Subject: A wheeled machine for taking the husk off coconuts

We run the workshop of a coconut growers' cooperative. Our members husk by hand on a fixed spike, which is slow and injures people. We want a wheeled coconut dehusker that goes to the heaps in the groves, and we expect to build about 40 a year for our own depots.

One person must be able to husk 200 nuts an hour. Nuts are 210 to 270 mm long, 160 to 206 mm across and up to 2.5 kg. The husk is thickest at the stalk end, about 60 mm over the shell. In a dry nut, piercing takes up to 3.1 kN in all, and tearing one strip loose takes up to 2.1 kN. The shell must come out whole; a bare one cracks from about 2 kN.

There is no mains supply in the groves. The machine works outdoors, in rain and at up to 35 °C, on soft and uneven ground, and must stay put on a slope of one in ten. It has to pass a 1.0 m gate and fit our van, which takes 1.6 m in height and 1.7 m in length. With everything filled it may weigh 220 kg, as it goes up a ramp by hand.

All working motion must stop when the operator lets go of the controls. Hands must be kept away from the cutting parts whenever these move.

We are a small steel fabrication and machining shop. We have no press tools and no foundry, and two fitters do all the assembly.

# The design

**What a dry nut asks for**

Two loads and one limit size the machine: 3.1 kN to pierce, 2.1 kN to tear each strip, and a shell that must not be reached. At 200 nuts an hour, each nut gets 18 s, including handling.

**Tearing the husk in one stroke**

1. **Six blades open together inside the husk.** A single spike tears one strip at a time. Six strips in 18 s leave 3 s each, with the nut turned by hand beside the point. Toothed rollers would need a gap that changes by 46 mm between the smallest and largest nut, and they draw in fingers as readily as husk. Six hinged blades are meant to clear the nut in one stroke.

2. **The nut rises to the blades.** The head could come down instead, but a failed hose would then let the blades sink towards the seat. A lifted nut sinks away from them.

3. **A petrol engine drives oil cylinders.** By hand, six arms at their peak through 59° take up to 6 × 309 N m × 1.04 rad = 1.9 kJ, which is 13 m of pulling at 150 N for every nut. Oil serves three motions from one pump, and oil trapped by the valves holds each of them.

**The head: 309 N m on each arm**

4. **Arms.** With the arms gathered, each blade tip lies 112 mm below its pivot. As the tips pass under their pivots, this lever grows to 147 mm. Nothing ensures that the husk's peak comes before that, so I take it there: 2.1 kN × 0.147 m = 309 N m, on all six at once. One rod pushes a six-legged spider, and six couplers turn the arms.

5. **Cylinder.** At its weakest the linkage gives 93 mm of rod travel per radian. The need is 6 × 309 / 0.093 = 19.9 kN. A 45 mm bore at 140 bar gives 22.3 kN, or 21.2 kN after seal friction. A 40 mm bore would give 16.7 kN after seal friction, and only about 1.8 kN at each tip under its pivot.

6. **Blades.** These are 5 mm stainless 420, hardened to 50 HRC and ground. The tips are loaded most if the head stalls with the blades gathered, where the linkage gives 101 mm per radian: 22.3 kN × 101 / (6 × 112) = 3.35 kN each. Bending where the blade meets its flange is then 3,350 N × 49.5 mm / 217 mm³ = 764 MPa, against a yield of roughly 1,350 MPa at this hardness. The feet of the arm's two cheeks, 67 mm above the tip, take 3,350 N × 67 mm / 1,250 mm³ = 180 MPa, about half the yield of S355. The fillet welds there are loaded at every nut, so their fatigue life has to be worked out before release. The flange's underside is 47 mm above the tip. The nut stands stalk end up, so the blades enter the thickest husk. The flanges then meet the shoulder round its top and stop it, whatever its length, with the tips an estimated 15 mm short of the shell.

7. **Bell.** A 4 mm spun steel bell joins the cylinder to a 12 mm rim that carries the pivots. The rod's push and the pivots' reactions close inside the bell, so the column takes only the head's weight and what the blades exert on the nut. At stall, 22.3 kN pulls on the 1,500 mm² of neck left between the windows, which is 15 MPa. Where the neck turns into the shoulder, bending adds an estimated 70 MPa; the windows' corners are to be checked at stall on the first head. Spinning needs formers but no press tool. A window on each side admits a spanner to the rod's flats.

**Lifting and gripping without crushing**

8. **Feed.** A bought 40/25 × 200 cylinder, limited to 190 mm of travel, lifts the carriage. A 210 mm nut needs about 150 mm. At 45 bar it pushes 5.65 kN, or 5.37 kN after seal friction. Piercing with carriage weight and pad friction is estimated at 4.0 kN greased and 5.2 kN dry.

9. **Column and pads.** The nut is 260 mm in front of the column's axis. At feed stall, 5.65 kN × 260 mm / 18.1 cm³ = 81 MPa of bending in the 50 × 70 × 5 section of S355. The feed cylinder stands 152 mm behind the nut's axis and the pad levels are 270 mm apart, so a front or back pad carries 5.65 × 152 / 270 = 3.2 kN. Twelve bronze pads on setting screws take up the tube's tolerance. The side pads stand in pairs and stop the carriage turning.

10. **Claw.** Four fingers close as a 40 mm stroke cylinder pulls their hub down. At 45 bar it pulls 3.4 kN, or 0.86 kN at each finger's pin in the hub. At the head's 140 bar it would be 10.7 kN, too much near a shell. Port reliefs therefore hold claw and feed to 45 bar.

**Two hands for the lift**

11. **Controls.** The outer lever works the blades and is pushed away from them to open them. The inner lever works the claw. It reaches the feed only while a sprung knob, about 380 mm behind the levers, is held down, so lifting the nut occupies both hands. Levers and knob spring back. A latching button earths the magneto and stops the engine.

**Power, oil and hoses**

12. **Pump.** 2.7 cm³ at 3,600 rpm gives about 9 l/min and moves the head's piston out at 94 mm/s and the feed's at 119 mm/s. It needs 2.7 cm³ × 14 MPa / 2π = 6.0 N m, about 7 with losses; the engine gives 9.5 N m. A bell housing piloted at both ends lines up the shafts.

13. **Tank.** It holds 28 litres at the working level, three minutes of flow. It has a baffle, strainer, return filter and cleaning hatch.

14. **Hoses.** Hoses to the carriage are cut for its lowest position and hang in loops above that. A tie on the valve shelf holds four of them together. The stop button's lead is clipped under the tank frame.

**Moving over soft ground**

15. **Wheels.** Two bought 560 mm motorcycle wheels carry the front and a braked 125 mm castor the rear. Engine and tank sit behind the axle to balance the head. Screws press a shoe on each tyre for parking.

**Making 40 a year**

- Frame: S235 hollow section, sawn and welded. The column is S355.
- Plates, lugs, arms, links and fingers: laser-cut. Holes that must line up are drilled or reamed after welding.
- Tank: folded and welded 3 mm sheet.
- Cylinders for head and claw: turned, with honed barrels and chromed 42CrMo4 rods. Their glands, pistons and caps differ only in the diameters that follow the bore, 45 mm for the head and 40 mm for the claw.
- Link pins: stainless 420, hardened and ground.
- Bought: engine, pump, valve, diverter, feed cylinder, wheels, bearings, bushes, seals, hoses.

**Assembly and service**

1. Weld and paint the chassis; fit the castor.
2. Build both cylinders. The piston's O-ring goes on the rod before the piston.
3. Lower the carriage over the column's top; pin the feed cylinder; fit fingers and seat.
4. Build the head on the bench and bolt it through the column with three M12 bolts.
5. Fit engine and pump, brakes, wheels, tank and controls.
6. Lay the hoses, fill, bleed, and set pads and pressures.

Blades come off with two M6 screws each. The return filter lifts out with its cover.

**Check against the brief**

- 200 nuts an hour: to be tested. The strokes take about 5 s of the 18 s.
- Nut sizes and 2.5 kg: to be tested at both ends. A 270 mm nut has only about 16 mm under the blade tips when loaded.
- Piercing, 3.1 kN: to be tested. The feed's 5.37 kN is ample against an estimated 4.0 kN with greased pads, but 3% over the 5.2 kN with dry ones is too little to count on, so the column must be kept greased.
- Tearing, 2.1 kN a strip: to be tested. At the start of the swing the head gives 3.2 kN at each tip. As the tips pass under their pivots, this falls to 21.2 kN × 0.093 m / (6 × 0.147 m) = 2.2 kN. The rod has 21.2 kN against a need of 19.9 kN, and friction in the linkage could use up the little over 1 kN to spare, so the force at the tips must be measured before release.
- Whole shells: to be tested. Once the flanges stop the nut, the feed can squeeze it with up to 5.65 kN through the husk, nearly three times what cracks a bare shell. Unless shells stay whole at that force, the lift needs a cut-off that acts as the flanges meet the nut; the model has none.
- No mains: met, the petrol engine drives everything.
- Rain and 35 °C: to be tested. The oil is estimated to run 20 to 30 K above the air.
- Soft ground: to be tested. The small castor is the weak point; if it sinks in, a larger and wider wheel must replace it.
- Slope of one in ten (5.7°): to be tested. Estimates are 10° for the brakes and 13° for tipping forward with a dry tank.
- Gate, 1.0 m: met, 859 mm over the axle ends.
- Height, 1.6 m: met, 1,398 mm.
- Length, 1.7 m: met, about 1.50 m with the blades open. That leaves about 0.2 m for the screen called for below.
- Mass, 220 kg: to be weighed. Estimates run from 170 to about 200 kg with oil; the screen and the second knob's valve come on top.
- Motion stops on release: met once both hands let go, as springs centre both spools and the oil is trapped. If only the knob is released during a lift, the carriage stops, but the oil then moves the claw until the lever is let go too. The engine runs on until its button is pressed.
- Hands away from blades: missed. Lifting takes both hands, but opening or gathering the blades takes one, and there is no guard. I traded the guard for open access to the nut; it needs a risk assessment before use. A second sprung knob beside the first must shut off the oil to blades and claw unless held, so that every stroke takes both hands and letting go of the first knob no longer moves the claw. A fixed screen round the head, open only on the operator's side, must keep other hands out; no machine is released without both, which may slow loading. The knob's valve and hoses have to be laid out. The screen must stand clear of the husk, which the blades push out past their own tips, 193 mm from the nut's axis when open; how far it reaches has to be seen in a trial. The model has neither knob nor screen yet.
- No press tools or foundry: met, our parts are cut, folded, spun, machined and welded, and castings are bought.
- Two fitters: not shown. Head and carriage have to be weighed to settle whether lifting them on to the column, whose top stands 1.17 m above the ground, takes a hoist.

design.py (build123d, millimetres) builds the pieces and their assembly, and ends with product, the parts list, where each made piece names the folder of its shop programs. Its other words: bodies: what moves as one, the first standing still; joins: how the copies of a body hold; joints: a tree, each at 0 in the pose drawn; stops: copies that meet at the end of a range; loops: pins that close a linkage; rolls: how it runs on the floor; cables: drawn only; order: each copy with the way it comes from, and how far; show: about six seconds of the product at work; along: threaded on before the wire is fixed; yearly: how many are made in a year; spec: the ratings, loads, sizes and flows of such a product; drives: what moves each axis; tools: tool points with their payload. Part 1 of 5:

FILE: design.py
"""Wheeled hydraulic coconut dehusker.

A petrol engine drives a gear pump. The inner lever works a four-finger claw, or, while the other hand holds a knob down,
lifts the nut onto six gathered blades until their flanges meet its top. The claw then bites, and the outer lever swings
the blades down and outward, which tears the husk off.
"""
import functools
import math

from build123d import *


# ---------------------------------------------------------------- standard threads and fasteners
PITCH = {4: 0.7, 5: 0.8, 6: 1, 8: 1.25, 10: 1.5, 12: 1.75}
CLEAR = {4: 4.5, 5: 5.5, 6: 6.6, 8: 9, 10: 11, 12: 13.5, 16: 17.5}  # clearance holes
HEX_AF = {6: 10, 8: 13, 10: 16, 12: 18, 16: 24}
BOLT_HEAD = {6: 4, 8: 5.3, 10: 6.4, 12: 7.5}
NUT_H = {8: 6.8, 10: 8.4, 12: 10.8, 16: 14.8}
THIN_NUT_H = {10: 5, 12: 6, 16: 8}  # ISO 4035
BUSH_GRIP = 0.04  # a wrapped bush is sold this much larger than its H7 seat
LEAD_IN = 0.5  # chamfer at the mouth of each reamed hole
FINE = 1.5  # pitch of the M16, M44 and M48 threads
G14, G38, G12, G34 = (13.16, 1.337), (16.66, 1.337), (20.96, 1.814), (26.44, 1.814)  # ISO 228 pipe threads: diameter, pitch
G14_CORE = 11.8
M12_RELIEF, M16_RELIEF, GLAND_RELIEF, RELIEF_L = 9.4, 13.8, {"head": 45.6, "claw": 41.6}, 3  # thread reliefs: diameters and width

# ---------------------------------------------------------------- chassis
BEAM_W, BEAM_H, BEAM_WALL = 70, 50, 3  # cross member
CROSS_L = 610
DECK_Z = 195  # top of cross member and base rails
TOP_Z = 668  # top of the tank frame
TUBE, TUBE_WALL = 40, 3
CAP_T = 3
POST_X = 192  # front posts and top rails
POST_L = TOP_Z - DECK_Z
TOP_RAIL_END = 630
TIE_Y = (220, 560)
TIE_L = 2 * POST_X - TUBE
MID_POST, MID_POST_WALL = 30, 2
RAIL_X, RAIL_END = 115, 900  # base rails
AXLE_POST_H = 122
AXLE_POST_X = (CROSS_L - TUBE) / 2
AXLE_FACE_X = AXLE_POST_X + TUBE / 2 + 3  # the sleeve stands proud of its post
GUSSET_T, GUSSET_H = 6, (78, 110)
GUSSET_W = AXLE_POST_X - TUBE - POST_X
DECK_W, DECK_L, DECK_T = 424, 156, 3
DECK_Y = 120
BED_T = 6  # engine plate
BED_X, BED_Y = (-170, 145), (510, 640)
CASTOR_Y, TAIL_L, TAIL_T = 835, 110, 6  # rear support
HANDLE_D, HANDLE_WALL, HANDLE_R = 30, 2.5, 75  # handle
HANDLE_Y, HANDLE_RISE, HANDLE_REACH, HANDLE_LEAN = 865, 500, 150, 45
COLUMN_X, COLUMN_Y, COLUMN_WALL = 50, 70, 5
COLUMN_TOP = 1168
HEAD_BOLT_Z, HEAD_BOLT_HOLE = (1030, 1085, 1140), 12.5
COLUMN_SLEEVE_D, RAIL_SLEEVE_D = 22, 16  # welded-in sleeves carry the bolts' preload across the hollow sections
WELD_CHAMFER = 2  # on both ends of each sleeve; the weld fills it and is dressed flush
ANCHOR_Z, ANCHOR_PAD, ANCHOR_LAND = DECK_Z - BEAM_H / 2, (56, 145, 15), 8  # the feed rod's pin, and the pad that carries its lugs
BRAKE_Y, BRAKE_BAR_L, BRAKE_LUG, BRAKE_LAP = 330, 800, (40, 15), 28  # parking brake: a screw presses a shoe on the back of each tyre
BRAKE_GAP, BRAKE_SQUEEZE, STAR_GRIP = 4, 3, 20  # the shoe stands off, and goes into the tyre; the stud's length in its knob

# ---------------------------------------------------------------- wheels
TRACK = 750
TYRE_D, TYRE_W, TYRE_WALL = 560, 62, 7
AXLE_Z = TYRE_D / 2
TREAD_BLOCKS = 64
RIM_SEAT_R, RIM_WELL_R, RIM_LIP_R, RIM_W, RIM_T = 216, 206, 228, 36, 2  # 1.40 x 17 rim
SPOKES, SPOKE_D, SPOKE_CROSS = 36, 3, 60
HUB_IN, HUB_OUT, HUB_D = -46, 34, 54  # ends of the hub, from the wheel's middle plane
HUB_FLANGE_Z, HUB_FLANGE_R, SPOKE_R = 27, 46, 40
BEARING_BORE, BEARING_OD, BEARING_W = 15, 35, 11  # 6202
BEARING_Z = (HUB_IN, HUB_OUT - BEARING_W)
SPACER_L = HUB_OUT - HUB_IN - 2 * BEARING_W
SLEEVE_D, SLEEVE_L = 25, TUBE + 3
AXLE_COLLAR_D, AXLE_SHOULDER_D, AXLE_FLATS, AXLE_FLATS_Z = 25, 20, 21, (4, 14)
AXLE_STUD_L, AXLE_THREAD_L = 30, 21
AXLE_COLLAR_L = TRACK / 2 + HUB_IN - AXLE_FACE_X
AXLE_SEAT_L = HUB_OUT - HUB_IN - 0.5
WASHER_T, FLANGE_WASHER_T, SMALL_WASHER_T, CLEVIS_WASHER_T = 2.5, 2, 1.6, 3  # ISO 7089: M12; M10; M6 and M8; M20

# ---------------------------------------------------------------- cylinders; z = 0 is the flange's mounting face, the barrel stands on +z
BORE, ROD, BARREL_OD = 40, 25, 52
WIDER = {"head": 5, "claw": 0}  # added to the diameters of bore, barrel, piston and their seals
ROD_D = ROD - 0.07  # as ground; f7 with its 0.02 of chrome
RELIEF_BAR, LIFT_BAR = 140, 45  # the valve's main relief, and the port reliefs of the spool for claw and feed
TANK_BAR = 0.03  # the tank is vented: only the head of oil
PIERCING, PEELING = 3100, 309  # in a dry husk: newtons on the nut, and the peak on each of the six arms in newton metres
HEAD_STROKE, CLAW_STROKE, FEED_STROKE = 100, 40, 190
CLAW_OUT = 25  # the claw's rod stands this far out as drawn
FLANGE_D, FLANGE_T, FLANGE_PCD, FLANGE_FLAT = 112, 20, 85, 54
NOSE_D, NOSE_L = 44, 34
SPIGOT_L, GLAND_THREAD, GLAND_THREAD_L, BARREL_RELIEF = 24, {"head": 48, "claw": 44}, 12, {"head": 48.4, "claw": 44.4}
ORING_GROOVE = (35.2, 18, 3.6)  # root diameter, distance from the flange, width
SEAL_OD, WIPER_Z, WIPER_W, SEAL_Z, SEAL_W = 33, -32, 4, -25, 6
GUIDE_OD, GUIDE_Z, GUIDE_L = 28, -16, 20
ROD_PASS, CHAMBER_D, PASSAGE_D = 25.4, 30, 6
PORT_DEPTH, PORT_DRILL = 12, 15
END_CAP_L, CAP_RECESS_D, CAP_RECESS_L, CAP_FLAT = 28, 25, 24, 24
CAP_WELD, CAP_GROOVE = 5.5, 60  # depth and angle of the weld's V groove; the root run melts through the land into the spigot
CAP_BEVEL = CAP_WELD * math.tan(math.radians(CAP_GROOVE / 2))
CAP_FLAT_Z, CAP_PORT_Z = 5.5, 17  # the port's flat starts beyond the bead
CAP_SPIGOT = 6  # backs the weld, and keeps the piston's seal 9 away from it
PISTON_L, PISTON_D, PISTON_SEAT, PISTON_BORE = 22, 39.6, 12, 12.05
BAND = (37, 2.5, 9.7)  # groove of the wear band: root diameter, start, width
PISTON_SEAL, SEAL_SQUEEZE = (29, 15, 4.2), 0.9  # groove of the piston seal
PISTON_ORING = (15.2, 2.6)  # counterbore of the static seal: diameter, depth
PISTON_LEAD_IN = (1.2, 20, 0.3)  # at that counterbore's mouth, ISO 3601-2: length, angle, radius of both edges
PISTON_THREAD_L = 17
COLLAR_D, COLLAR_L = 36, 8  # stop collar of the head cylinder
ROD_END, ROD_END_BORE, ROD_FLATS, ROD_FLATS_L = 16, 16.1, 22, 12
SPACER_OD, HEAD_GAP, CLAW_GAP = 20, 7, 20
BLIND_END = FLANGE_T + SPIGOT_L  # where the stroke ends at the gland

# ---------------------------------------------------------------- head
STATION_Y = -260  # the nut's axis
BLADES = 6
RIM_Z, BELL_RIM_D, BELL_RIM_BORE, BELL_RIM_T = 992, 325, 240, 12
BELL_Z = RIM_Z + BELL_RIM_T
BELL_H, BELL_WALL, BELL_TOP_R, BELL_FOOT_R = 179, 4, 85, 142
BELL_SKIRT, BELL_NECK = 38, 102  # heights at which the shoulder starts and ends
BELL_FILLETS = (40, 30, 12)  # skirt, neck, crown
WINDOW_Z, WINDOW_W, WINDOW_R = (54, 114), (30, 70), 9  # side windows
CROWN_D, CROWN_T = 146, 12  # plate under the bell's top
CROWN_Z = BELL_Z + BELL_H - BELL_WALL - CROWN_T
PILOT_D, BELL_BORE = NOSE_D + 0.5, 60
HEAD_FACE_Z = BELL_Z + BELL_H + HEAD_GAP
BRACKET_T = 8
PIVOT = (145, 965)  # radius and height of the blade pivots
WRIST = (45, 951)  # coupler pin on the knife arm
ELBOW = (72, 941)
COUPLER_L, SPIDER_R = 115, 40  # at the end of its stroke the rod stays 20 above a nut that bears on the blades' flanges
SPIDER_Z = WRIST[1] + math.sqrt(COUPLER_L**2 - (WRIST[0] - SPIDER_R) ** 2)
COUPLER_LEAN = math.degrees(math.asin((WRIST[0] - SPIDER_R) / COUPLER_L))
BLADE_SWING = 60  # rounded up: the full stroke swings the arms 59.4 degrees
LUG_R, LUG_H, LUG_T = (122, 162), 48, 20
CHEEK_T, CHEEK_GAP, CHEEK_W, WRIST_W = 6, 22, 26, 24  # all side play in head and claw allows for plate at the top of EN 10029 class A
PIVOT_D, PIVOT_BUSH = 12, 14
PIVOT_SHIM, LINK_SHIM = 1, 1.5  # under the head of each shoulder screw; left out where the plates come thick
PIN_D, PIN_BUSH, PIN_END = 10, 12, 1.8
CLIP_GROOVE, CLIP_W = 8, 1.05  # DIN 6799 size 8
EYE_R, PIN_PLAY = 11, 0.03
COUPLER_T, FORK_GAP, FORK_DEPTH = 20, 11, 18
SPIDER_T, SPIDER_LEG, SPIDER_HUB_R = 20, 10, 21
BLOCK_R, BLOCK_W, BLOCK_T, BLOCK_Z = (50, 90), 50, 15, 905
BLOCK_LAND = 7.5  # at each end of a cheek's foot: its 6 mm fillet runs along the outside and round both ends
BLADE_T, BLADE_R, BLADE_BEND, BLADE_W, BLADE_L, BLADE_NOSE = 5, 50, 8, 52, 52, 30
BLADE_FLANGE_R, BLADE_FLANGE_W = 96, 72  # the six flanges stop a nut of any length by its top, with the tips 46 in and about 15 short of its shell
BLADE_SCREW_R = (71, 83)
BLADE_BEVEL, BLADE_LAND, BLADE_ARC = 22, 0.3, 120

# ---------------------------------------------------------------- carriage and claw
FEED_Y, FEED_SPARE = -108, 5  # the feed cylinder hangs on two crossed pins, and its piston stays this far off its base
CLEVIS_T, CLEVIS_GAP, CLEVIS_BORE = 8, 28, 20.2  # the lugs let each eye float sideways
FEED_LUG_H, FEED_CHEEK_H, FEED_CHEEK_LAND = (19, 40), 100, 6  # below and above the upper pin; the cheeks carry these lugs
PLATE_Z, PLATE_T, PLATE_W = 370, 15, 114
PLATE_TOP = PLATE_Z + PLATE_T
FEED_HOLE_D, FEED_HOLE_NOTCH = 56, (38, 26)  # the feed's barrel and its port pass through the plate
CLAW_FACE_Z = PLATE_Z - CLAW_GAP
SLIDE_Z, SLIDE_H, SLIDE_T = 290, 310, 10
PAD_D, PAD_T, PAD_SEAT_D, PAD_SEAT_L = 20, 6, 10.5, 2.5  # each pad sits on the tip of its setting screw
PAD_ROOM, PAD_PLAY, PAD_SCREW, PAD_SCREW_L = 7, 0.1, 10, 25  # the screws set the play, and bring the claw in line with the head
PAD_Z, PAD_SPREAD = (20, 290), 32  # the side pads stand in pairs, which keep the carriage from turning about the column
SLIDE_X, SLIDE_Y = COLUMN_X / 2 + PAD_ROOM, COLUMN_Y / 2 + PAD_ROOM
SLIDE_FRONT = -SLIDE_Y - SLIDE_T
SLIDE_LAP = 8  # the sides run past the back plate, as a land for the weld
RIB_L, RIB_H, RIB_X, RIB_T = 140, (12, 72), 41, 8
STOP_Y, STOP_LUG_W, STOP_LUG_T, STOP_LUG_Z = 85, 30, 20, (225, 345)  # end stop of the feed
STOP_ROD_Z, STOP_ROD_L = 210, 380
DEPTH_LEAST, FEED_TO_NUT = 70, 105  # the least travel that the end stop can be set to; the travel at which this nut meets the flanges
FINGERS = 4
BASE_PIN, KNEE, HUB_PIN = (47, 413), (71, 471), (27, 510)  # radius and height
LINK_L = math.dist(BASE_PIN, KNEE)
LINK_LEAN = math.degrees(math.atan2(KNEE[0] - BASE_PIN[0], KNEE[1] - BASE_PIN[1]))
FINGER_T, LINK_T, LINK_PLAY = 12, 5, 0.75
FINGER_TAIL, FINGER_HEEL, FINGER_TOP, JAW_LEAN = (46, 445), (103, 570), 35, 45
FINGER_SWING = (-17, 22)
CLAW_LUG_R = (33, 56)
CLAW_HUB_Z, CLAW_HUB_H, CLAW_HUB_R, CLAW_HUB_W, CLAW_SLOT, CLAW_SLOT_R = 483, 40, 52, 26, 13.5, 11.5
CLAW_HUB_FILLET = 5.5
SEAT_Z, SEAT_D, SEAT_H, SEAT_CUP = 551, 64, 20, 9
SEAT_PLATE_W, SEAT_PLATE_T, SEAT_PLATE_BORE = 76, 8, 32  # with the claw open, the nut on its rod stands in the bore
PILLAR_D, PILLAR_L = 16, SEAT_Z - SEAT_PLATE_T - PLATE_TOP  # four pillars carry the seat on the claw plate
PILLAR_FLATS, PILLAR_FLATS_Z = 13, (50, 62)
PILLAR_FOOT, PILLAR_TOP = (10, 18, 23), (8, 15, 19)  # thread, its depth and its drill's
JAW_T, JAW_L, JAW_MID, JAW_WING, JAW_BEND, JAW_RADIUS = 3, 45, 26, 24, 20, 6
JAW_SCREWS = (10, 23)
NUT_D, NUT_L = 194, 248  # the coconut

ROD_STUD, ROD_THREAD = 10, 15  # each rod stands this far through its spider or hub, for a thin nut; its thread, with the relief
ROD_TIP = {"head": SPIDER_T + ROD_STUD, "claw": CLAW_HUB_H + ROD_STUD}
STROKE = {"head": HEAD_STROKE, "claw": CLAW_STROKE}
COLLAR = {"head": COLLAR_L, "claw": 0}
SHOULDER = {"head": BLIND_END + HEAD_STROKE, "claw": BLIND_END + CLAW_STROKE - CLAW_OUT}  # the rod's inner shoulder as drawn
BARREL_L = {k: SPIGOT_L + STROKE[k] + COLLAR[k] + PISTON_L + CAP_SPIGOT for k in STROKE}
ROD_L = {"head": HEAD_FACE_Z + SHOULDER["head"] - SPIDER_Z - SPIDER_T / 2, "claw": CLAW_HUB_Z - CLAW_FACE_Z + SHOULDER["claw"]}

# ---------------------------------------------------------------- oil tank: 41 litres; filled to the top of the glass it holds 28, three minutes of flow
TANK_W, TANK_H, TANK_T, TANK_BEND = 430, 268, 3, 4
TANK_Y, TANK_L = 200, 380
TANK_TOP = TOP_Z + TANK_H
FOOT_W, FOOT_H, FOOT_L, FOOT_HOLE, FOOT_T = 46, 48, 40, 25, 3
BOSS_D, BOSS_L = 38, 32
SUCTION, SUCTION_PROUD = (250, 735), 28  # y and z
RETURN, BOSS_PROUD = (178, 250), 3  # x and y
FILLER, DRAIN = (-40, 255), (-60, 330)
HATCH_Y, HATCH, HATCH_R, HATCH_LAND, HATCH_BOLT_LAND = 430, (260, 160), 12, 26, 15  # cleaning hatch
HATCH_BOLT_X, HATCH_BOLT_Y = (side / 2 + HATCH_BOLT_LAND for side in HATCH)
HATCH_BOLTS = [(x, y) for x in (-HATCH_BOLT_X, -48, 48, HATCH_BOLT_X) for y in (-HATCH_BOLT_Y, HATCH_BOLT_Y)] + [(-HATCH_BOLT_X, 0), (HATCH_BOLT_X, 0)]
FILTER_FLANGE, FILTER_BOLTS, FILTER_BORE = 72, 57, 55  # the return filter lifts out with its cover
RING_T, COVER_T = 8, 4  # of the hatch and of the filter's flange
GASKET_T, HATCH_GASKET_W, FILTER_GASKET_W = 2, 8.5, 6  # the covers are bolted down on washers 1.6 thick, which squeezes the gaskets 20%
COVER_Z = RING_T + SMALL_WASHER_T
BAFFLE_X, BAFFLE_H, BAFFLE_NOTCH = 20, 110, 25
GAUGE_X, GAUGE_Z, GAUGE_BOLTS, GAUGE_L, GAUGE_W, GAUGE_T = 70, 802, 127, 165, 32, 16  # level gauge, 127 between its bolts
GAUGE_PAD_T, GAUGE_BOLT_L = 12, 30
STREET_RISE, STREET_REACH = 34, 42  # pipe elbows

# ---------------------------------------------------------------- valve and its stand
STAND_X, STAND_Y = 252, -110
OUTRIGGER_L = 115
STAND_PLATE, STAND_BOLTS = (84, 50, 8), 62
STAND_POST, STAND_WALL = 25, 3
SHELF_X, SHELF_Y, SHELF_T, SHELF_LIP = (195, 338), (-140, -28), 5, 24
VALVE_AT = (267, -65, 546)  # middle of the valve's base; the hand on the blades' lever stays 100 from their edges
VALVE_W, VALVE_L, VALVE_H, VALVE_BOLTS = 140, 70, 48, 100
SPOOL_X, WORK_Y, SUPPLY_X, SPOOL_Z = 19, 18, 53, 21
LEVER_Y, LEVER_Z, LEVER_TOP, KNOB_L, LEVER_THROW = -58, 36, 206, 54, 12
LEVER_SCREW_R, LEVER_SCREW_HEAD = 15, (8.5, 5)  # two sunk screws hold each lever's housing
SUPPLY_TURN = (115, 75)  # the way the elbows point at the valve's inlet and outlet
CONTROLS_X, STOP_BOX_Y, HOLD_Y = 290, 145, 255  # stop button and hold knob face up beside the right wheel; one hand can't span from knob to levers
STOP_PLATE, STOP_PLATE_NOTCH = (154, 190, 6), 30  # it is notched round the tank's nut
DIVERTER_SIZE, DIVERTER_BOLTS, DIVERTER_TAP = (76, 44, 120), 56, 18  # 6/2 diverter under the hold knob
DIVERTER_PITCH, DIVERTER_ROWS = 36, (-32, -66, -100)  # its ports: from the valve, to the claw, to the feed
SPOOL_D, SPOOL_Z_ENDS, SPOOL_STUD, SPOOL_GUIDE, HOLD_TRAVEL = 14, (-60, 30), 15, (24, 12), 8
HOLD_KNOB_D, HOLD_KNOB_H = 50, 32
LEAD_D, LEAD_CLIP = 10, (20, 1, 18, 10)  # its lead; the P-clip's width, thickness, reach and tail

# hose ends: thread, stud length, spanner size, tube, hose, ferrule diameter and length
HOSE_END = {"G1/4": (G14, 11, 19, 9, 15, 19, 28), "G3/8": (G38, 11, 22, 9, 15, 19, 28), "G1/2": (G12, 13, 27, 14, 19, 24, 34),
            "suction": (G12, 13, 27, 17, 23, 28, 36)}
SMALL_END_L, LARGE_END_L = 60, 90
SMALL_RISE, LONG_RISE, SMALL_REACH, LARGE_RISE, TALL_RISE, LARGE_REACH = 45, 85, 64, 54, 110, 78
RETURN_ADAPTOR_L = 56
GAUGE_ADAPTOR_AF, GAUGE_ADAPTOR_L, GAUGE_ADAPTOR_PORT = 32, 50, 27  # on the pump's outlet
BUNDLE_PITCH, TIE_SCREW = 16, (212, 17)  # four hoses run side by side to a tie on the shelf's lip: its screw's x, and depth under the shelf's top

ENGINE_AT = (-80, 500, DECK_Z + BED_T)
HOUSING_L, HOUSING_FLANGE_T, HOUSING_EAR_T = 100, 10, 14
PUMP_PILOT, PUMP_BOLTS, PUMP_HOLE, PUMP_FLANGE_T = 50.8, 82.6, 10.4, 12  # SAE AA two-bolt flange, with its 1/2 inch shaft
PUMP_L, PUMP_W, PUMP_H, PUMP_PORT, PUMP_SHAFT, PUMP_SHAFT_L = 82, 56, 64, 44, 12.7, 30
COUPLING_D, COUPLING_HUB, COUPLING_GAP, COUPLING_Z = 40, 25, 16, 28

# petrol engine, 163 cc, as sold
ENGINE_WIDTH = 362  # width
ENGINE_HEIGHT = 346  # height
ENGINE_SHAFT = 20  # shaft diameter
ENGINE_SHAFT_L = 53  # shaft length from the flange
ENGINE_SHAFT_Z = 106  # shaft axis above the feet
ENGINE_KEY = 5  # width of the key
ENGINE_KEY_L = 40  # length of the keyway from the shaft's end
ENGINE_END_D = 8  # thread in the shaft's end, major diameter
ENGINE_HOLE = 9  # width of the slots in the feet
ENGINE_HOLES_Y = 162  # between the feet's slots, across the shaft
ENGINE_HOLES_X = 76  # between the feet's slots, along the shaft
ENGINE_FOOT_Y = 66  # shaft axis to the slots on the side away from the cylinder
ENGINE_FOOT_T = 15  # thickness of the feet
ENGINE_FOOT_X = 37  # flange to the first slots
ENGINE_FLANGE = 92  # bolt circle of the flange's four M8 threads
ENGINE_PILOT, ENGINE_PILOT_L = 41.28, 3  # pilot of the SAE J609 A flange, which centres the pump's housing

# feed cylinder 40/25 x 200 with eye ends, as sold
FEED_CLOSED = 375  # from pin to pin, closed
FEED_TUBE = 50  # tube's outside diameter
FEED_EYE, FEED_EYE_W = 40, 25  # eye's outside diameter and width
FEED_NECK = 24  # from a pin to the shoulder behind it
FEED_BASE, FEED_PISTON, FEED_GLAND = 18, 32, 65  # lengths of base, piston and gland
FEED_FRONT = FEED_CLOSED - FEED_NECK - 12  # from the base's pin to the gland's face
FEED_PORTS, FEED_PORT_R = (FEED_NECK + FEED_BASE + 4, FEED_FRONT - FEED_GLAND), 35  # from the base's pin, and from the axis
FEED_PIN_Z = ANCHOR_Z + FEED_CLOSED + FEED_SPARE

# clevis pin ISO 2341 B and split pin ISO 1234, as sold
CLEVIS_D, CLEVIS_L = 20, 60
CLEVIS_HEAD, CLEVIS_K = 30, 5  # head's diameter and height
CLEVIS_HOLE, CLEVIS_END = 5, 8  # cross hole, and its distance from the end
SPLIT_D, SPLIT_L, SPLIT_A = 4.5, 32, 4  # over both legs; the short leg; the long leg beyond it
SPLIT_C, SPLIT_B = 9, 10  # eye's width and height
SPLIT_SEAT, SPLIT_SPREAD = 1.2, 60  # as fitted: the eye's foot enters the hole, and each leg is bent aside

# cable tie with a screw eye, as sold
CABLE_TIE_BUNDLE = 37  # drawn tight round the four hoses
CABLE_TIE_W, CABLE_TIE_T = 4.8, 1.3  # strap
CABLE_TIE_HEAD_L, CABLE_TIE_HEAD_W, CABLE_TIE_HEAD_H = 8, 10.6, 5.6
CABLE_TIE_HOLE, CABLE_TIE_EYE_T = 5.3, 1.9

# brake screw: a swivel foot with a star knob, as sold
SHOE_M, SHOE_STUD = 12, 80  # thread and its length
SHOE_D, SHOE_H, SHOE_RIM = 60, 28, 4.4  # base's diameter; from its sole to the hexagon's top; its rim
SHOE_AF, SHOE_HEX, SHOE_BALL = 17, 7, 16  # hexagon and ball
STAR_D, STAR_H, STAR_HUB, STAR_HUB_H = 63, 42, 20, 21  # knob and hub: diameters and heights
STAR_INSERT, STAR_BORE = 16, 22  # threaded bush: diameter and thread's depth

# swivel castor with brake, as sold
CASTOR_D = 125  # wheel diameter
CASTOR_W = 37  # tread width
CASTOR_H = 155  # total height, floor to plate top
CASTOR_PL = 100  # plate length
CASTOR_PW = 85  # plate width
CASTOR_PT = 3  # plate thickness
CASTOR_HX = 80  # bolt holes apart, along the plate's length
CASTOR_HY = 60  # bolt holes apart, along its width
CASTOR_HOLE = 9  # bolt hole
CASTOR_OFF = 38  # axle behind the swivel axis
CASTOR_HUB = 44  # hub length, between the fork's legs
CASTOR_AXLE = 10  # axle bolt
CASTOR_T = 3  # fork sheet thickness
CASTOR_RACE = 64  # diameter of the swivel bearing
CASTOR_RH = 11  # height of the swivel bearing

# stop button in its box, as sold
BUTTON_A = 68  # box, square
BUTTON_H = 53  # box height, without the button
BUTTON_BASE_H = 27  # height of the grey base
BUTTON_WALL = 2.5  # wall thickness
BUTTON_FIX_X = 40  # fixing holes apart, across
BUTTON_FIX_Y = 54  # fixing holes apart, top to bottom
BUTTON_FIX = 4.5  # fixing hole
BUTTON_ENTRY = 20  # cable entry, M20
BUTTON_COLLAR = 29.5  # collar diameter
BUTTON_COLLAR_H = 11  # collar height
BUTTON_HEAD = 40  # mushroom head diameter
BUTTON_HEAD_H = 19  # head height
BUTTON_RISE = 39  # head's top above the lid
BUTTON_TRAVEL = 5  # travel to the latch


# ================================================================ helpers
UP = (Align.CENTER, Align.CENTER, Align.MIN)
DOWN = (Align.CENTER, Align.CENTER, Align.MAX)
X, Y, Z = Vector(1, 0, 0), Vector(0, 1, 0), Vector(0, 0, 1)


def polar(length, angle):
    return length * math.cos(math.radians(angle)), length * math.sin(math.radians(angle))


def bar(a, b, width):
    """A round-ended bar from a to b."""
    with BuildSketch() as outline:
        with Locations(((a[0] + b[0]) / 2, (a[1] + b[1]) / 2)):
            SlotCenterToCenter(math.dist(a, b), width, rotation=math.degrees(math.atan2(b[1] - a[1], b[0] - a[0])))
    return outline.sketch


def turned(*profile):
    """A body of revolution about z, from its half section as (radius, z) points."""
    with BuildPart() as body:
        with BuildSketch(Plane.XZ):
            Polygon(*profile, align=None)
        revolve(axis=Axis.Z)
    return body.part


def tap_drill(d):
    return round(d - PITCH[d] + 0.001, 1)


def blind_hole(d, depth, core, drill_depth):
    """A tapped blind hole from z = 0 down: the thread, then the tap drill with its point."""
    return turned((0, 0), (d / 2, 0), (d / 2, -depth), (core / 2, -depth), (core / 2, -drill_depth), (0, -drill_depth - 0.3 * core))


def reamed_hole(d, depth):
    """A bush's seat or a pin's hole from z = 0 down, with its lead-in."""
    return turned((0, 0), (d / 2 + LEAD_IN, 0), (d / 2, -LEAD_IN), (d / 2, -depth), (0, -depth))


def box_tube(w, h, wall, length):
    """Cold-formed hollow section along z."""
    with BuildPart() as tube:
        with BuildSketch():
            RectangleRounded(w, h, 2 * wall)
            RectangleRounded(w - 2 * wall, h - 2 * wall, wall, mode=Mode.SUBTRACT)
        extrude(amount=length)
    return tube.part


def plate(w, h, t, radius, holes=()):
    """A rectangular plate on z = 0 with round corners; holes are (x, y, diameter)."""
    with BuildPart() as part:
        with BuildSketch():
            RectangleRounded(w, h, radius) if radius else Rectangle(w, h)
            for x, y, d in holes:
                with Locations((x, y)):
                    Circle(d / 2, mode=Mode.SUBTRACT)
        extrude(amount=t)
    return part.part


def grid(dx, dy, d):
    return [(sx * dx / 2, sy * dy / 2, d) for sx in (-1, 1) for sy in (-1, 1)]


def flange_holes(d):
    """The four bolt holes of a cylinder's flange."""
    side = FLANGE_PCD / math.sqrt(2)
    return grid(side, side, d)


def angle_section(leg, rise, t, radius):
    """Side view of a right-angle bend: outer corner at the origin, legs along +x and +y."""
    with BuildSketch() as section:
        Polygon((0, 0), (leg, 0), (leg, t), (t, t), (t, rise), (0, rise), align=None)
        fillet(section.vertices().sort_by_distance((t, t, 0))[0], radius)
        fillet(section.vertices().sort_by_distance((0, 0, 0))[0], radius + t)
    return section.sketch


# ================================================================ chassis
def make_cross_member():
    return box_tube(BEAM_W, BEAM_H, BEAM_WALL, CROSS_L)


def make_beam_cap():
    return plate(BEAM_W, BEAM_H, CAP_T, 2 * BEAM_WALL, [(0, 0, 4)])  # the hole vents the weld


def make_axle_post():
    with BuildPart() as post:
        add(box_tube(TUBE, BEAM_W, TUBE_WALL, AXLE_POST_H))
        with Locations(Plane.YZ * Pos(0, AXLE_Z - DECK_Z)):
            Cylinder(SLEEVE_D / 2, 2 * TUBE, mode=Mode.SUBTRACT)
    return post.part


def make_post_cap():
    return plate(TUBE, BEAM_W, CAP_T, 2 * TUBE_WALL)


def make_axle_sleeve():
    r, bore = SLEEVE_D / 2 - 0.05, ROD_END / 2  # tapped M16 x 1.5
    return turned((bore, 0), (r - 0.5, 0), (r, 0.5), (r, SLEEVE_L - 0.5), (r - 0.5, SLEEVE_L), (bore, SLEEVE_L))


def make_gusset():
    with BuildPart() as gusset:
        with BuildSketch():
            Polygon((0, 0), (GUSSET_W, 0), (GUSSET_W, GUSSET_H[1]), (0, GUSSET_H[0]), align=None)
        extrude(amount=GUSSET_T)
    return gusset.part


def mitred_tube(length, w=TUBE, h=TUBE, wall=TUBE_WALL):
    """Hollow section whose far end is mitred; its long side is -y."""
    with BuildPart() as tube:
        add(box_tube(w, h, wall, length))
        split(bisect_by=Plane(origin=(0, 0, length - h / 2), z_dir=(0, 1, 1)), keep=Keep.BOTTOM)
    return tube.part


def make_front_post():
    return mitred_tube(POST_L)


TANK_BOLT_Y = (TANK_Y - FOOT_HOLE, TANK_Y + TANK_L + FOOT_HOLE)


def make_top_rail():
    with BuildPart() as rail:
        add(mitred_tube(TOP_RAIL_END + TUBE / 2))
        with Locations(*[Plane.XZ * Pos(0, TOP_RAIL_END - y) for y in TANK_BOLT_Y]):
            Cylinder(RAIL_SLEEVE_D / 2, 2 * TUBE, mode=Mode.SUBTRACT)
    return rail.part


def make_rail_sleeve():
    return tube_spacer(CLEAR[8], RAIL_SLEEVE_D - 0.1, TUBE, WELD_CHAMFER)


def make_top_tie():
    return box_tube(TUBE, TUBE, TUBE_WALL, TIE_L)


def make_mid_post():
    return box_tube(MID_POST, MID_POST, MID_POST_WALL, POST_L - TUBE)


def make_base_rail():
    return box_tube(TUBE, TUBE, TUBE_WALL, RAIL_END - BEAM_W / 2)


def make_deck():
    return plate(DECK_W, DECK_L, DECK_T, 5)


def engine_feet():
    """Where the engine's four bolts stand on the floor plan."""
    return [(ENGINE_AT[0] - ENGINE_FOOT_Y + dx, ENGINE_AT[1] + ENGINE_FOOT_X + dy) for dx in (0, ENGINE_HOLES_Y) for dy in (0, ENGINE_HOLES_X)]


BED_AT = (sum(BED_X) / 2, sum(BED_Y) / 2)


def make_engine_plate():
    return plate(BED_X[1] - BED_X[0], BED_Y[1] - BED_Y[0], BED_T, 8, [(x - BED_AT[0], y - BED_AT[1], CLEAR[8]) for x, y in engine_feet()])


def make_tail_plate():
    return plate(2 * RAIL_X - TUBE, TAIL_L, TAIL_T, 0, grid(CASTOR_HY, CASTOR_HX, CLEAR[8]))


def make_handle():
    """One tube: two legs that lean back at the top, joined by the grip."""
    lean_y, lean_z = polar(1, 90 - HANDLE_LEAN)
    knee = HANDLE_RISE + HANDLE_R * math.tan(math.radians(HANDLE_LEAN / 2))
    reach = HANDLE_REACH + HANDLE_R * (1 + math.tan(math.radians(HANDLE_LEAN / 2)))
    half = [(0, 0), (0, knee), (reach * lean_y, knee + reach * lean_z)]
    with BuildPart() as handle:
        with BuildLine() as path:
            FilletPolyline(*[(-RAIL_X, y, z) for y, z in half], *[(RAIL_X, y, z) for y, z in half[::-1]], radius=HANDLE_R)
        with BuildSketch(Plane(origin=(-RAIL_X, 0, 0))):
            Circle(HANDLE_D / 2)
            Circle(HANDLE_D / 2 - HANDLE_WALL, mode=Mode.SUBTRACT)
        sweep(path=path.wire())
    return handle.part


def make_column():
    with BuildPart() as column:
        add(box_tube(COLUMN_X, COLUMN_Y, COLUMN_WALL, COLUMN_TOP - DECK_Z))
        with Locations(*[Plane.YZ * Pos(0, z - DECK_Z) for z in HEAD_BOLT_Z]):
            Cylinder(COLUMN_SLEEVE_D / 2, 2 * COLUMN_X, mode=Mode.SUBTRACT)
    return column.part


def make_column_sleeve():
    return tube_spacer(HEAD_BOLT_HOLE, COLUMN_SLEEVE_D - 0.1, COLUMN_X, WELD_CHAMFER)


def make_column_cap():
    return plate(COLUMN_X, COLUMN_Y, CAP_T, 2 * COLUMN_WALL)


def make_anchor():
    """One of two lugs for the feed rod's eye, in the side view; the origin is the pin, and x runs back to the pad."""
    r, back = FEED_EYE / 2, -FEED_Y - COLUMN_Y / 2 - ANCHOR_PAD[2]
    top, knee = SLIDE_Z - ANCHOR_LAND - ANCHOR_Z, FEED_TUBE / 2
    with BuildPart() as anchor:
        with BuildSketch():
            Circle(r)
            Polygon((0, -r), (back, -r), (back, top), (back - ANCHOR_LAND, top), (knee, r), (0, r), align=None)
            Circle(CLEVIS_BORE / 2, mode=Mode.SUBTRACT)
        extrude(amount=CLEVIS_T)
    return anchor.part


def make_anchor_pad():
    """It ties the lugs to column and cross member; the lowered carriage stands on its top edge."""
    return plate(*ANCHOR_PAD, 3)


def make_brake_bar():
    return box_tube(TUBE, TUBE, TUBE_WALL, BRAKE_BAR_L)


def make_brake_lug():
    """The origin is the brake's screw, level with the axle; the foot laps on the bar."""
    width, t = BRAKE_LUG
    with BuildPart() as lug:
        with BuildSketch():
            Circle(width / 2)
            Rectangle(width, AXLE_Z - DECK_Z + TUBE + BRAKE_LAP, align=(Align.CENTER, Align.MAX))
            Circle(SHOE_M / 2, mode=Mode.SUBTRACT)  # M12
        extrude(amount=t)
    return lug.part


def stop_lug(reach):
    """Lug for the end stop's rod; its root lies on y = 0."""
    with BuildPart() as lug:
        with BuildSketch():
            Rectangle(STOP_LUG_W, reach, align=(Align.CENTER, Align.MIN))
            with Locations((0, reach)):
                Circle(STOP_LUG_W / 2)
                Circle(CLEAR[12] / 2, mode=Mode.SUBTRACT)
        extrude(amount=STOP_LUG_T)
    return lug.part


def make_column_lug():
    return stop_lug(STOP_Y - COLUMN_Y / 2)


def make_slide_lug():
    return stop_lug(STOP_Y - SLIDE_Y - SLIDE_T)


def make_outrigger():
    return box_tube(TUBE, TUBE, TUBE_WALL, OUTRIGGER_L)


def make_outrigger_cap():
    return plate(TUBE, TUBE, CAP_T, 2 * TUBE_WALL)


def make_stand_plate():
    return plate(*STAND_PLATE, 4, [(side * STAND_BOLTS / 2, 0, CLEAR[8]) for side in (-1, 1)])


STAND_Z = DECK_Z + 2 * STAND_PLATE[2]


def make_stand_post():
    return box_tube(STAND_POST, STAND_POST, STAND_WALL, VALVE_AT[2] - SHELF_T - STAND_Z)


def make_valve_shelf():
    """Lies upside down: the valve's seat is z = 0, and the lip stands up along y = 0."""
    width = SHELF_X[1] - SHELF_X[0]
    with BuildPart() as shelf:
        with BuildSketch(Plane.YZ):
            add(angle_section(SHELF_Y[1] - SHELF_Y[0], SHELF_LIP, SHELF_T, SHELF_T))
        extrude(amount=width)
        with Locations(*[(SHELF_X[1] - VALVE_AT[0] + side * VALVE_BOLTS / 2, VALVE_AT[1] - SHELF_Y[0]) for side in (-1, 1)]):
            Hole(CLEAR[8] / 2)
        with Locations(Plane.XZ * Pos(SHELF_X[1] - TIE_SCREW[0], TIE_SCREW[1])):
            Cylinder(2.5, SHELF_T, align=DOWN, mode=Mode.SUBTRACT)  # M5
    return shelf.part


STOP_PLATE_AT = (POST_X - TUBE / 2 + STOP_PLATE[0] / 2 + 4, (STOP_BOX_Y + HOLD_Y) / 2)


def make_button_plate():
    """It carries the stop button's box on two M4 threads, and the diverter beneath it."""
    holes = [(CONTROLS_X - side * BUTTON_FIX_X / 2, STOP_BOX_Y + side * BUTTON_FIX_Y / 2, 4) for side in (-1, 1)]
    holes += [(CONTROLS_X + side * DIVERTER_BOLTS / 2, HOLD_Y, CLEAR[8]) for side in (-1, 1)] + [(CONTROLS_X, HOLD_Y, SPOOL_GUIDE[0] + 1)]
    with BuildPart() as part:
        add(plate(*STOP_PLATE, 5, [(x - STOP_PLATE_AT[0], y - STOP_PLATE_AT[1], d) for x, y, d in holes]))
        with Locations((POST_X - STOP_PLATE_NOTCH / 2 - STOP_PLATE_AT[0], TANK_BOLT_Y[0] - STOP_PLATE_AT[1])):
            add(plate(2 * STOP_PLATE_NOTCH, STOP_PLATE_NOTCH, STOP_PLATE[2], 5), mode=Mode.SUBTRACT)
    return part.part


def make_stub_axle():
    """z = 0 seats on the sleeve; an M16 x 1.5 stud inward, the bearing seat and an M12 thread outward."""
    seat, stud, end = BEARING_BORE / 2, ROD_END / 2, AXLE_COLLAR_L + AXLE_SEAT_L
    with BuildPart() as axle:
        add(turned((0, -AXLE_STUD_L), (stud - 1, -AXLE_STUD_L), (stud, 1 - AXLE_STUD_L), (stud, -RELIEF_L), (M16_RELIEF / 2, -RELIEF_L), (M16_RELIEF / 2, 0),
                   (AXLE_COLLAR_D / 2, 0), (AXLE_COLLAR_D / 2, AXLE_COLLAR_L - 4), (AXLE_SHOULDER_D / 2, AXLE_COLLAR_L - 1.5), (AXLE_SHOULDER_D / 2, AXLE_COLLAR_L),
                   (seat, AXLE_COLLAR_L), (seat, end - 0.5), (seat - 0.5, end), (M12_RELIEF / 2, end), (M12_RELIEF / 2, end + RELIEF_L), (6, end + RELIEF_L),
                   (6, end + AXLE_THREAD_L - 1), (5, end + AXLE_THREAD_L), (0, end + AXLE_THREAD_L)))
        with Locations(*[(side * (AXLE_FLATS / 2 + 5), 0, AXLE_FLATS_Z[0]) for side in (-1, 1)]):
            Box(10, 2 * AXLE_COLLAR_D, AXLE_FLATS_Z[1] - AXLE_FLATS_Z[0], align=UP, mode=Mode.SUBTRACT)  # spanner flats
    return axle.part


def tube_spacer(bore, outside, length, edge=0.4):
    r = outside / 2
    return turned((bore / 2, 0), (r - edge, 0), (r, edge), (r, length - edge), (r - edge, length), (bore / 2, length))


def make_bearing_spacer():
    return tube_spacer(BEARING_BORE + 0.5, AXLE_SHOULDER_D, SPACER_L)


# ================================================================ cylinders
def cylinder_gland(which):
    """Flange, rod guide and rod-side port in one; it screws into the barrel."""
    nose, rim, land = NOSE_D / 2, FLANGE_D / 2, (BORE + WIDER[which]) / 2 - 0.05
    thread, relief = GLAND_THREAD[which] / 2, GLAND_RELIEF[which] / 2
    root, groove, width = ORING_GROOVE
    with BuildPart() as gland:
        add(turned((0, -NOSE_L), (nose - 1, -NOSE_L), (nose, 1 - NOSE_L), (nose, 0), (rim - 1, 0), (rim, 1), (rim, FLANGE_T - 1), (rim - 1, FLANGE_T),
                   (relief, FLANGE_T), (relief, FLANGE_T + RELIEF_L), (thread, FLANGE_T + RELIEF_L), (thread, FLANGE_T + GLAND_THREAD_L - 1),
                   (thread - 1, FLANGE_T + GLAND_THREAD_L), (land, FLANGE_T + GLAND_THREAD_L), (land, BLIND_END - 0.5), (land - 0.5, BLIND_END), (0, BLIND_END)))
        with Locations((0, 0, FLANGE_T + groove)):
            Cylinder(BORE, width, align=UP, mode=Mode.SUBTRACT)
            Cylinder((root + WIDER[which]) / 2, width, align=UP)
        for d, start, length in ((ROD_PASS, -NOSE_L, NOSE_L), (GUIDE_OD, -NOSE_L, WIPER_Z + NOSE_L), (SEAL_OD, WIPER_Z, WIPER_W), (SEAL_OD, SEAL_Z, SEAL_W)):
            with Locations((0, 0, start)):
                Cylinder(d / 2, length, align=UP, mode=Mode.SUBTRACT)
        mouth = GUIDE_Z + GUIDE_L
        add(turned((0, GUIDE_Z), (GUIDE_OD / 2, GUIDE_Z), (GUIDE_OD / 2, mouth), (CHAMBER_D / 2, mouth + 2), (CHAMBER_D / 2, BLIND_END), (0, BLIND_END)), mode=Mode.SUBTRACT)
        with Locations(*[(x, y) for x, y, _ in flange_holes(0)]):
            Hole(CLEAR[10] / 2)
        with Locations(Plane.YZ.offset(FLANGE_FLAT) * Pos(0, FLANGE_T / 2)):  # G1/4 port, ISO 1179
            Box(2 * FLANGE_T, FLANGE_D, 10, align=UP, mode=Mode.SUBTRACT)
            add(blind_hole(G14[0], PORT_DEPTH, G14_CORE, PORT_DRILL), mode=Mode.SUBTRACT)
            Cylinder(PASSAGE_D / 2, FLANGE_FLAT, align=DOWN, mode=Mode.SUBTRACT)
    return gland.part


def make_head_gland():
    return cylinder_gland("head")


def make_claw_gland():
    return cylinder_gland("claw")


def barrel(which):
    """Honed tube; the mouth at z = 0 is threaded for the gland and leads the seals in."""
    r, bore, thread, length = (BARREL_OD + WIDER[which]) / 2, (BORE + WIDER[which]) / 2, GLAND_THREAD[which] / 2, BARREL_L[which]
    relief = GLAND_THREAD_L + RELIEF_L
    return turned((thread, 0), (r, 0), (r, length - CAP_BEVEL), (r - CAP_WELD, length), (bore, length), (bore, relief + 2.5), (bore + 1, relief),
                  (BARREL_RELIEF[which] / 2, relief), (BARREL_RELIEF[which] / 2, GLAND_THREAD_L), (thread, GLAND_THREAD_L))


def make_head_barrel():
    return barrel("head")


def make_claw_barrel():
    return barrel("claw")


def cylinder_cap(which):
    """Welded on the barrel at z = 0; its recess takes the piston's nut and leads to the port."""
    r, spigot = (BARREL_OD + WIDER[which]) / 2, (BORE + WIDER[which]) / 2 - 0.05
    with BuildPart() as cap:
        add(turned((CAP_RECESS_D / 2, -CAP_SPIGOT), (spigot, -CAP_SPIGOT), (spigot, 0), (r - CAP_WELD, 0), (r, CAP_BEVEL), (r, END_CAP_L - 1.5), (r - 1.5, END_CAP_L),
                   (0, END_CAP_L), (0, CAP_RECESS_L), (CAP_RECESS_D / 2, CAP_RECESS_L)))
        with Locations((CAP_FLAT, 0, CAP_FLAT_Z)):
            Box(10, BARREL_OD, END_CAP_L, align=(Align.MIN, Align.CENTER, Align.MIN), mode=Mode.SUBTRACT)
        with Locations(Plane.YZ.offset(CAP_FLAT) * Pos(0, CAP_PORT_Z)):  # G1/4 port, ISO 1179
            Cylinder(G14[0] / 2, CAP_FLAT, align=DOWN, mode=Mode.SUBTRACT)
    return cap.part


def make_head_cap():
    return cylinder_cap("head")


def make_claw_cap():
    return cylinder_cap("claw")


def cylinder_piston(which):
    r, bore, seat, depth = (PISTON_D + WIDER[which]) / 2, PISTON_BORE / 2, PISTON_ORING[0] / 2, PISTON_ORING[1]
    lead, angle, edge_r = PISTON_LEAD_IN
    mouth = seat + lead * math.tan(math.radians(angle))
    with BuildPart() as piston:
        with BuildSketch(Plane.XZ) as section:
            Polygon((mouth, 0), (r - 0.5, 0), (r, 0.5), (r, PISTON_L - 0.5), (r - 0.5, PISTON_L), (bore, PISTON_L), (bore, depth), (seat, depth), (seat, lead), align=None)
            fillet([section.vertices().sort_by_distance(corner)[0] for corner in ((mouth, 0, 0), (seat, lead, 0))], edge_r)
        revolve(axis=Axis.Z)
        for root, start, width in (BAND, PISTON_SEAL):
            inner = (root + WIDER[which]) / 2
            add(turned((inner, start), (BORE, start), (BORE, start + width), (inner, start + width)), mode=Mode.SUBTRACT)
    return piston.part


def make_head_piston():
    return cylinder_piston("head")


def make_claw_piston():
    return cylinder_piston("claw")


def rod_outline(which):
    """Half section of a piston rod, from its outer tip to the piston's thread; z = 0 is the piston's shoulder."""
    r, seat, end, under = ROD_D / 2, PISTON_SEAT / 2, ROD_END / 2, M16_RELIEF / 2
    foot, top = -ROD_L[which], COLLAR[which] + PISTON_L + PISTON_THREAD_L
    tip, run_out = foot - ROD_TIP[which], foot - ROD_TIP[which] + ROD_THREAD
    neck = top - PISTON_THREAD_L - 1
    return [(0, tip), (end - 1, tip), (end, tip + 1), (end, run_out - RELIEF_L), (under, run_out - RELIEF_L), (under, run_out), (end, run_out), (end, foot),
            (r - 0.5, foot), (r, foot + 0.5), (r, -3), (r - 1.1, 0), (seat, 0), (seat, neck), (M12_RELIEF / 2, neck), (M12_RELIEF / 2, neck + RELIEF_L),
            (seat, neck + RELIEF_L), (seat, top - 1), (seat - 1, top), (0, top)]


def piston_rod(which):
    with BuildPart() as rod:
        add(turned(*rod_outline(which)))
        with Locations(*[(side * (ROD_FLATS / 2 + 5), 0, -ROD_L[which] - 1) for side in (-1, 1)]):
            Box(10, 2 * ROD, ROD_FLATS_L + 1, align=UP, mode=Mode.SUBTRACT)  # spanner flats
    return rod.part


def make_head_rod():
    return piston_rod("head")


def make_claw_rod():
    return piston_rod("claw")


def make_stop_collar():
    return tube_spacer(PISTON_SEAT + 0.2, COLLAR_D, COLLAR_L)


def make_head_spacer():
    return tube_spacer(CLEAR[10], SPACER_OD, HEAD_GAP)


def make_claw_spacer():
    return tube_spacer(CLEAR[10], SPACER_OD, CLAW_GAP)


# ================================================================ head
def bell_face(inset):
    """Half section of all that lies inside the bell's skin, set in by inset."""
    slope = math.atan2(BELL_FOOT_R - BELL_TOP_R, BELL_NECK - BELL_SKIRT)
    drop = inset * math.tan(slope / 2)
    corners = [(BELL_FOOT_R - inset, BELL_SKIRT - drop), (BELL_TOP_R - inset, BELL_NECK - drop), (BELL_TOP_R - inset, BELL_H - inset)]
    with BuildSketch() as section:
        Polygon((0, 0), (BELL_FOOT_R - inset, 0), *corners, (0, BELL_H - inset), align=None)
        for corner, radius, hollow in zip(corners, BELL_FILLETS, (-1, 1, -1)):
            fillet(section.vertices().sort_by_distance((*corner, 0))[0], radius + hollow * inset)
    return section.sketch


def bell_window():
    with BuildSketch() as window:
        Polygon((-WINDOW_W[0] / 2, WINDOW_Z[0]), (WINDOW_W[0] / 2, WINDOW_Z[0]), (WINDOW_W[1] / 2, WINDOW_Z[1]), (-WINDOW_W[1] / 2, WINDOW_Z[1]), align=None)
        fillet(window.vertices(), WINDOW_R)
    return window.sketch

def make_bell():
    with BuildPart() as bell:
        with BuildSketch(Plane.XZ):
            add(bell_face(0))
            add(bell_face(BELL_WALL), mode=Mode.SUBTRACT)
        revolve(axis=Axis.Z)
        Hole(BELL_BORE / 2)
        with Locations(*[(x, y) for x, y, _ in flange_holes(0)]):
            Hole(CLEAR[10] / 2)
        with BuildSketch(Plane.YZ):  # a window on each side lets a spanner at the rod's flats
            add(bell_window())
        extrude(amount=BELL_RIM_D, both=True, mode=Mode.SUBTRACT)
    return bell.part


def make_bell_rim():
    with BuildPart() as rim:
        Cylinder(BELL_RIM_D / 2, BELL_RIM_T, align=UP)
        Hole(BELL_RIM_BORE / 2)
    return rim.part


def make_crown_plate():
    with BuildPart() as crown:
        Cylinder(CROWN_D / 2, CROWN_T, align=UP)
        Hole(PILOT_D / 2)
        with Locations(*[(x, y) for x, y, _ in flange_holes(0)]):
            Hole(5)  # M10
    return crown.part


def make_head_bracket():
    """In the side view: x runs back from the nut's axis, y is the height over the rim. Its front edge follows the bell."""
    def skin(radius):
        return math.sqrt(radius**2 - (COLUMN_X / 2) ** 2)
    back, top = COLUMN_Y / 2 - STATION_Y, COLUMN_TOP - BELL_Z - 4
    with BuildPart() as bracket:
        with BuildSketch() as outline:
            Polygon((skin(BELL_FOOT_R), 0), (back, 0), (back, top), (skin(BELL_TOP_R), top), (skin(BELL_TOP_R), BELL_NECK + 16),
                    (skin(BELL_TOP_R) + 5, BELL_NECK - 1), (skin(BELL_FOOT_R), BELL_SKIRT + 2), align=None)
            fillet(outline.vertices().group_by(Axis.X)[-1], 10)
            with Locations(*[(-STATION_Y, z - BELL_Z) for z in HEAD_BOLT_Z]):
                Circle(HEAD_BOLT_HOLE / 2, mode=Mode.SUBTRACT)
        extrude(amount=BRACKET_T)
    return bracket.part


def make_pivot_lug():
    """The origin is the pivot; x points away from the nut's axis."""
    with BuildPart() as lug:
        with BuildSketch() as outline:
            with Locations((LUG_R[0] - PIVOT[0], RIM_Z - PIVOT[1])):
                Rectangle(LUG_R[1] - LUG_R[0], LUG_H, align=(Align.MIN, Align.MAX))
            fillet(outline.vertices().group_by(Axis.Y)[0], 3)
        extrude(amount=LUG_T)
        with Locations((0, 0, LUG_T)):
            add(reamed_hole(PIVOT_BUSH, LUG_T), mode=Mode.SUBTRACT)
    return lug.part


def seen_from(origin, *points):
    return [(x - origin[0], y - origin[1]) for x, y in points]


def make_arm_cheek():
    """One side of a knife arm; the origin is its pivot."""
    sole, toe, heel = BLOCK_Z + BLOCK_T, BLOCK_R[0] + BLOCK_LAND, BLOCK_R[1] - BLOCK_LAND
    pivot, elbow, wrist = seen_from(PIVOT, PIVOT, ELBOW, WRIST)
    with BuildPart() as cheek:
        with BuildSketch():
            add(bar(pivot, elbow, CHEEK_W))
            add(bar(elbow, wrist, WRIST_W))
            Polygon(*seen_from(PIVOT, (toe, sole), (heel, sole), (BLOCK_R[1], ELBOW[1]), (WRIST[0] + 4, ELBOW[1] + 2)), align=None)
        extrude(amount=CHEEK_T)
        for centre, d in ((pivot, PIVOT_D), (wrist, PIN_D)):
            with Locations((*centre, CHEEK_T)):
                add(reamed_hole(d, CHEEK_T), mode=Mode.SUBTRACT)
    return cheek.part


BLOCK_MID = sum(BLOCK_R) / 2


def make_blade_block():
    return plate(BLOCK_R[1] - BLOCK_R[0], BLOCK_W, BLOCK_T, 2, [(r - BLOCK_MID, 0, 6) for r in BLADE_SCREW_R])  # M6


def blade_spade():
    """The blade below its bend: x across, y up from the tip."""
    with BuildSketch() as spade:
        with Locations((0, BLADE_NOSE)):
            Circle(BLADE_NOSE)
        Rectangle(BLADE_W, BLADE_L - BLADE_BEND - BLADE_T, align=(Align.CENTER, Align.MIN), mode=Mode.INTERSECT)
        with Locations((0, BLADE_NOSE - math.sqrt(BLADE_NOSE**2 - BLADE_W**2 / 4))):
            Rectangle(BLADE_W, BLADE_L - BLADE_BEND - BLADE_T - BLADE_NOSE + math.sqrt(BLADE_NOSE**2 - BLADE_W**2 / 4), align=(Align.CENTER, Align.MIN))
    return spade.sketch


def blade_flange():
    """The depth flange beyond the bend: x across, y outward from the bend."""
    reach = BLADE_FLANGE_R - BLADE_R - BLADE_BEND - BLADE_T
    with BuildSketch() as flange:
        Polygon((-BLADE_W / 2, 0), (BLADE_W / 2, 0), (BLADE_FLANGE_W / 2, reach), (-BLADE_FLANGE_W / 2, reach), align=None)
        fillet(flange.vertices().group_by(Axis.Y)[-1], 4)
    return flange.sketch


def make_blade():
    """The spade lies on z = 0 with its tip at the origin; the flange stands up at y = BLADE_L."""
    outer = BLADE_BEND + BLADE_T
    run = BLADE_T / math.tan(math.radians(BLADE_BEVEL))
    with BuildPart() as blade:
        extrude(blade_spade(), amount=BLADE_T)
        for side in (1, -1):  # the ground bevel follows the nose, and runs out straight at each side
            with BuildSketch(Plane(origin=(0, BLADE_NOSE, 0), x_dir=(*polar(1, 270 + side * BLADE_ARC / 2), 0), z_dir=(*polar(1, 180 + side * BLADE_ARC / 2), 0))) as wedge:
                Polygon((BLADE_NOSE, BLADE_LAND), (BLADE_NOSE + 1, BLADE_LAND), (BLADE_NOSE + 1, BLADE_T + BLADE_LAND), (BLADE_NOSE - run, BLADE_T + BLADE_LAND), align=None)
            extrude(amount=-side * BLADE_NOSE, mode=Mode.SUBTRACT)
        revolve(wedge.sketch, axis=Axis((0, BLADE_NOSE, 0), (0, 0, 1)), revolution_arc=BLADE_ARC, mode=Mode.SUBTRACT)
        with BuildSketch(Plane.XZ.offset(outer - BLADE_L)):
            Rectangle(BLADE_W, BLADE_T, align=(Align.CENTER, Align.MIN))
        revolve(axis=Axis((0, BLADE_L - outer, outer), (1, 0, 0)), revolution_arc=90)
        with BuildSketch(Plane(origin=(0, BLADE_L, outer), x_dir=(1, 0, 0), z_dir=(0, -1, 0))):
            add(blade_flange())
            with Locations(*[(0, r - BLADE_R - outer) for r in BLADE_SCREW_R]):
                Circle(CLEAR[6] / 2, mode=Mode.SUBTRACT)
        extrude(amount=BLADE_T)
    return blade.part


def make_coupler():
    """Bushed eye at the origin, fork at x = COUPLER_L."""
    with BuildPart() as coupler:
        extrude(bar((0, 0), (COUPLER_L, 0), 2 * EYE_R), amount=COUPLER_T)
        for x, d in ((0, PIN_BUSH), (COUPLER_L, PIN_D)):
            with Locations((x, 0, COUPLER_T)):
                add(reamed_hole(d, COUPLER_T), mode=Mode.SUBTRACT)
        with Locations((COUPLER_L - FORK_DEPTH, 0, COUPLER_T / 2)):
            Box(COUPLER_L, COUPLER_L, FORK_GAP, align=(Align.MIN, Align.CENTER, Align.CENTER), mode=Mode.SUBTRACT)
    return coupler.part


def make_spider():
    with BuildPart() as spider:
        with BuildSketch() as star:
            Circle(SPIDER_HUB_R)
            with PolarLocations(0, BLADES):
                Rectangle(SPIDER_R + EYE_R, SPIDER_LEG, align=(Align.MIN, Align.CENTER))
            fillet([v for v in star.vertices() if math.hypot(v.X, v.Y) < SPIDER_R and abs(v.Y) > 1], 3)
            Circle(ROD_END_BORE / 2, mode=Mode.SUBTRACT)
        extrude(amount=SPIDER_T)
        with PolarLocations(SPIDER_R, BLADES):
            with Locations(Location((0, -SPIDER_LEG / 2, SPIDER_T / 2), (90, 0, 0))):
                add(reamed_hole(PIN_BUSH, SPIDER_LEG), mode=Mode.SUBTRACT)
    return spider.part


def link_pin(grip):
    """Its grip runs from z = 0 up, between the grooves of two clips."""
    r, groove, top = (PIN_D - PIN_PLAY) / 2, CLIP_GROOVE / 2, grip + CLIP_W + PIN_END
    end = [(r, grip), (groove, grip), (groove, grip + CLIP_W), (r, grip + CLIP_W), (r, top - 0.5), (r - 0.5, top), (0, top)]
    return turned(*[(x, grip - z) for x, z in end[::-1]], *end)


ARM_W = CHEEK_GAP + 2 * CHEEK_T
WRIST_GRIP, SPIDER_GRIP, HUB_GRIP = ARM_W + 2, COUPLER_T + 1.5, CLAW_HUB_W + 0.4  # end play for a weldment, a plate and a milled block


def make_wrist_pin():
    return link_pin(WRIST_GRIP)


def make_spider_pin():
    return link_pin(SPIDER_GRIP)


def make_hub_pin():
    return link_pin(HUB_GRIP)
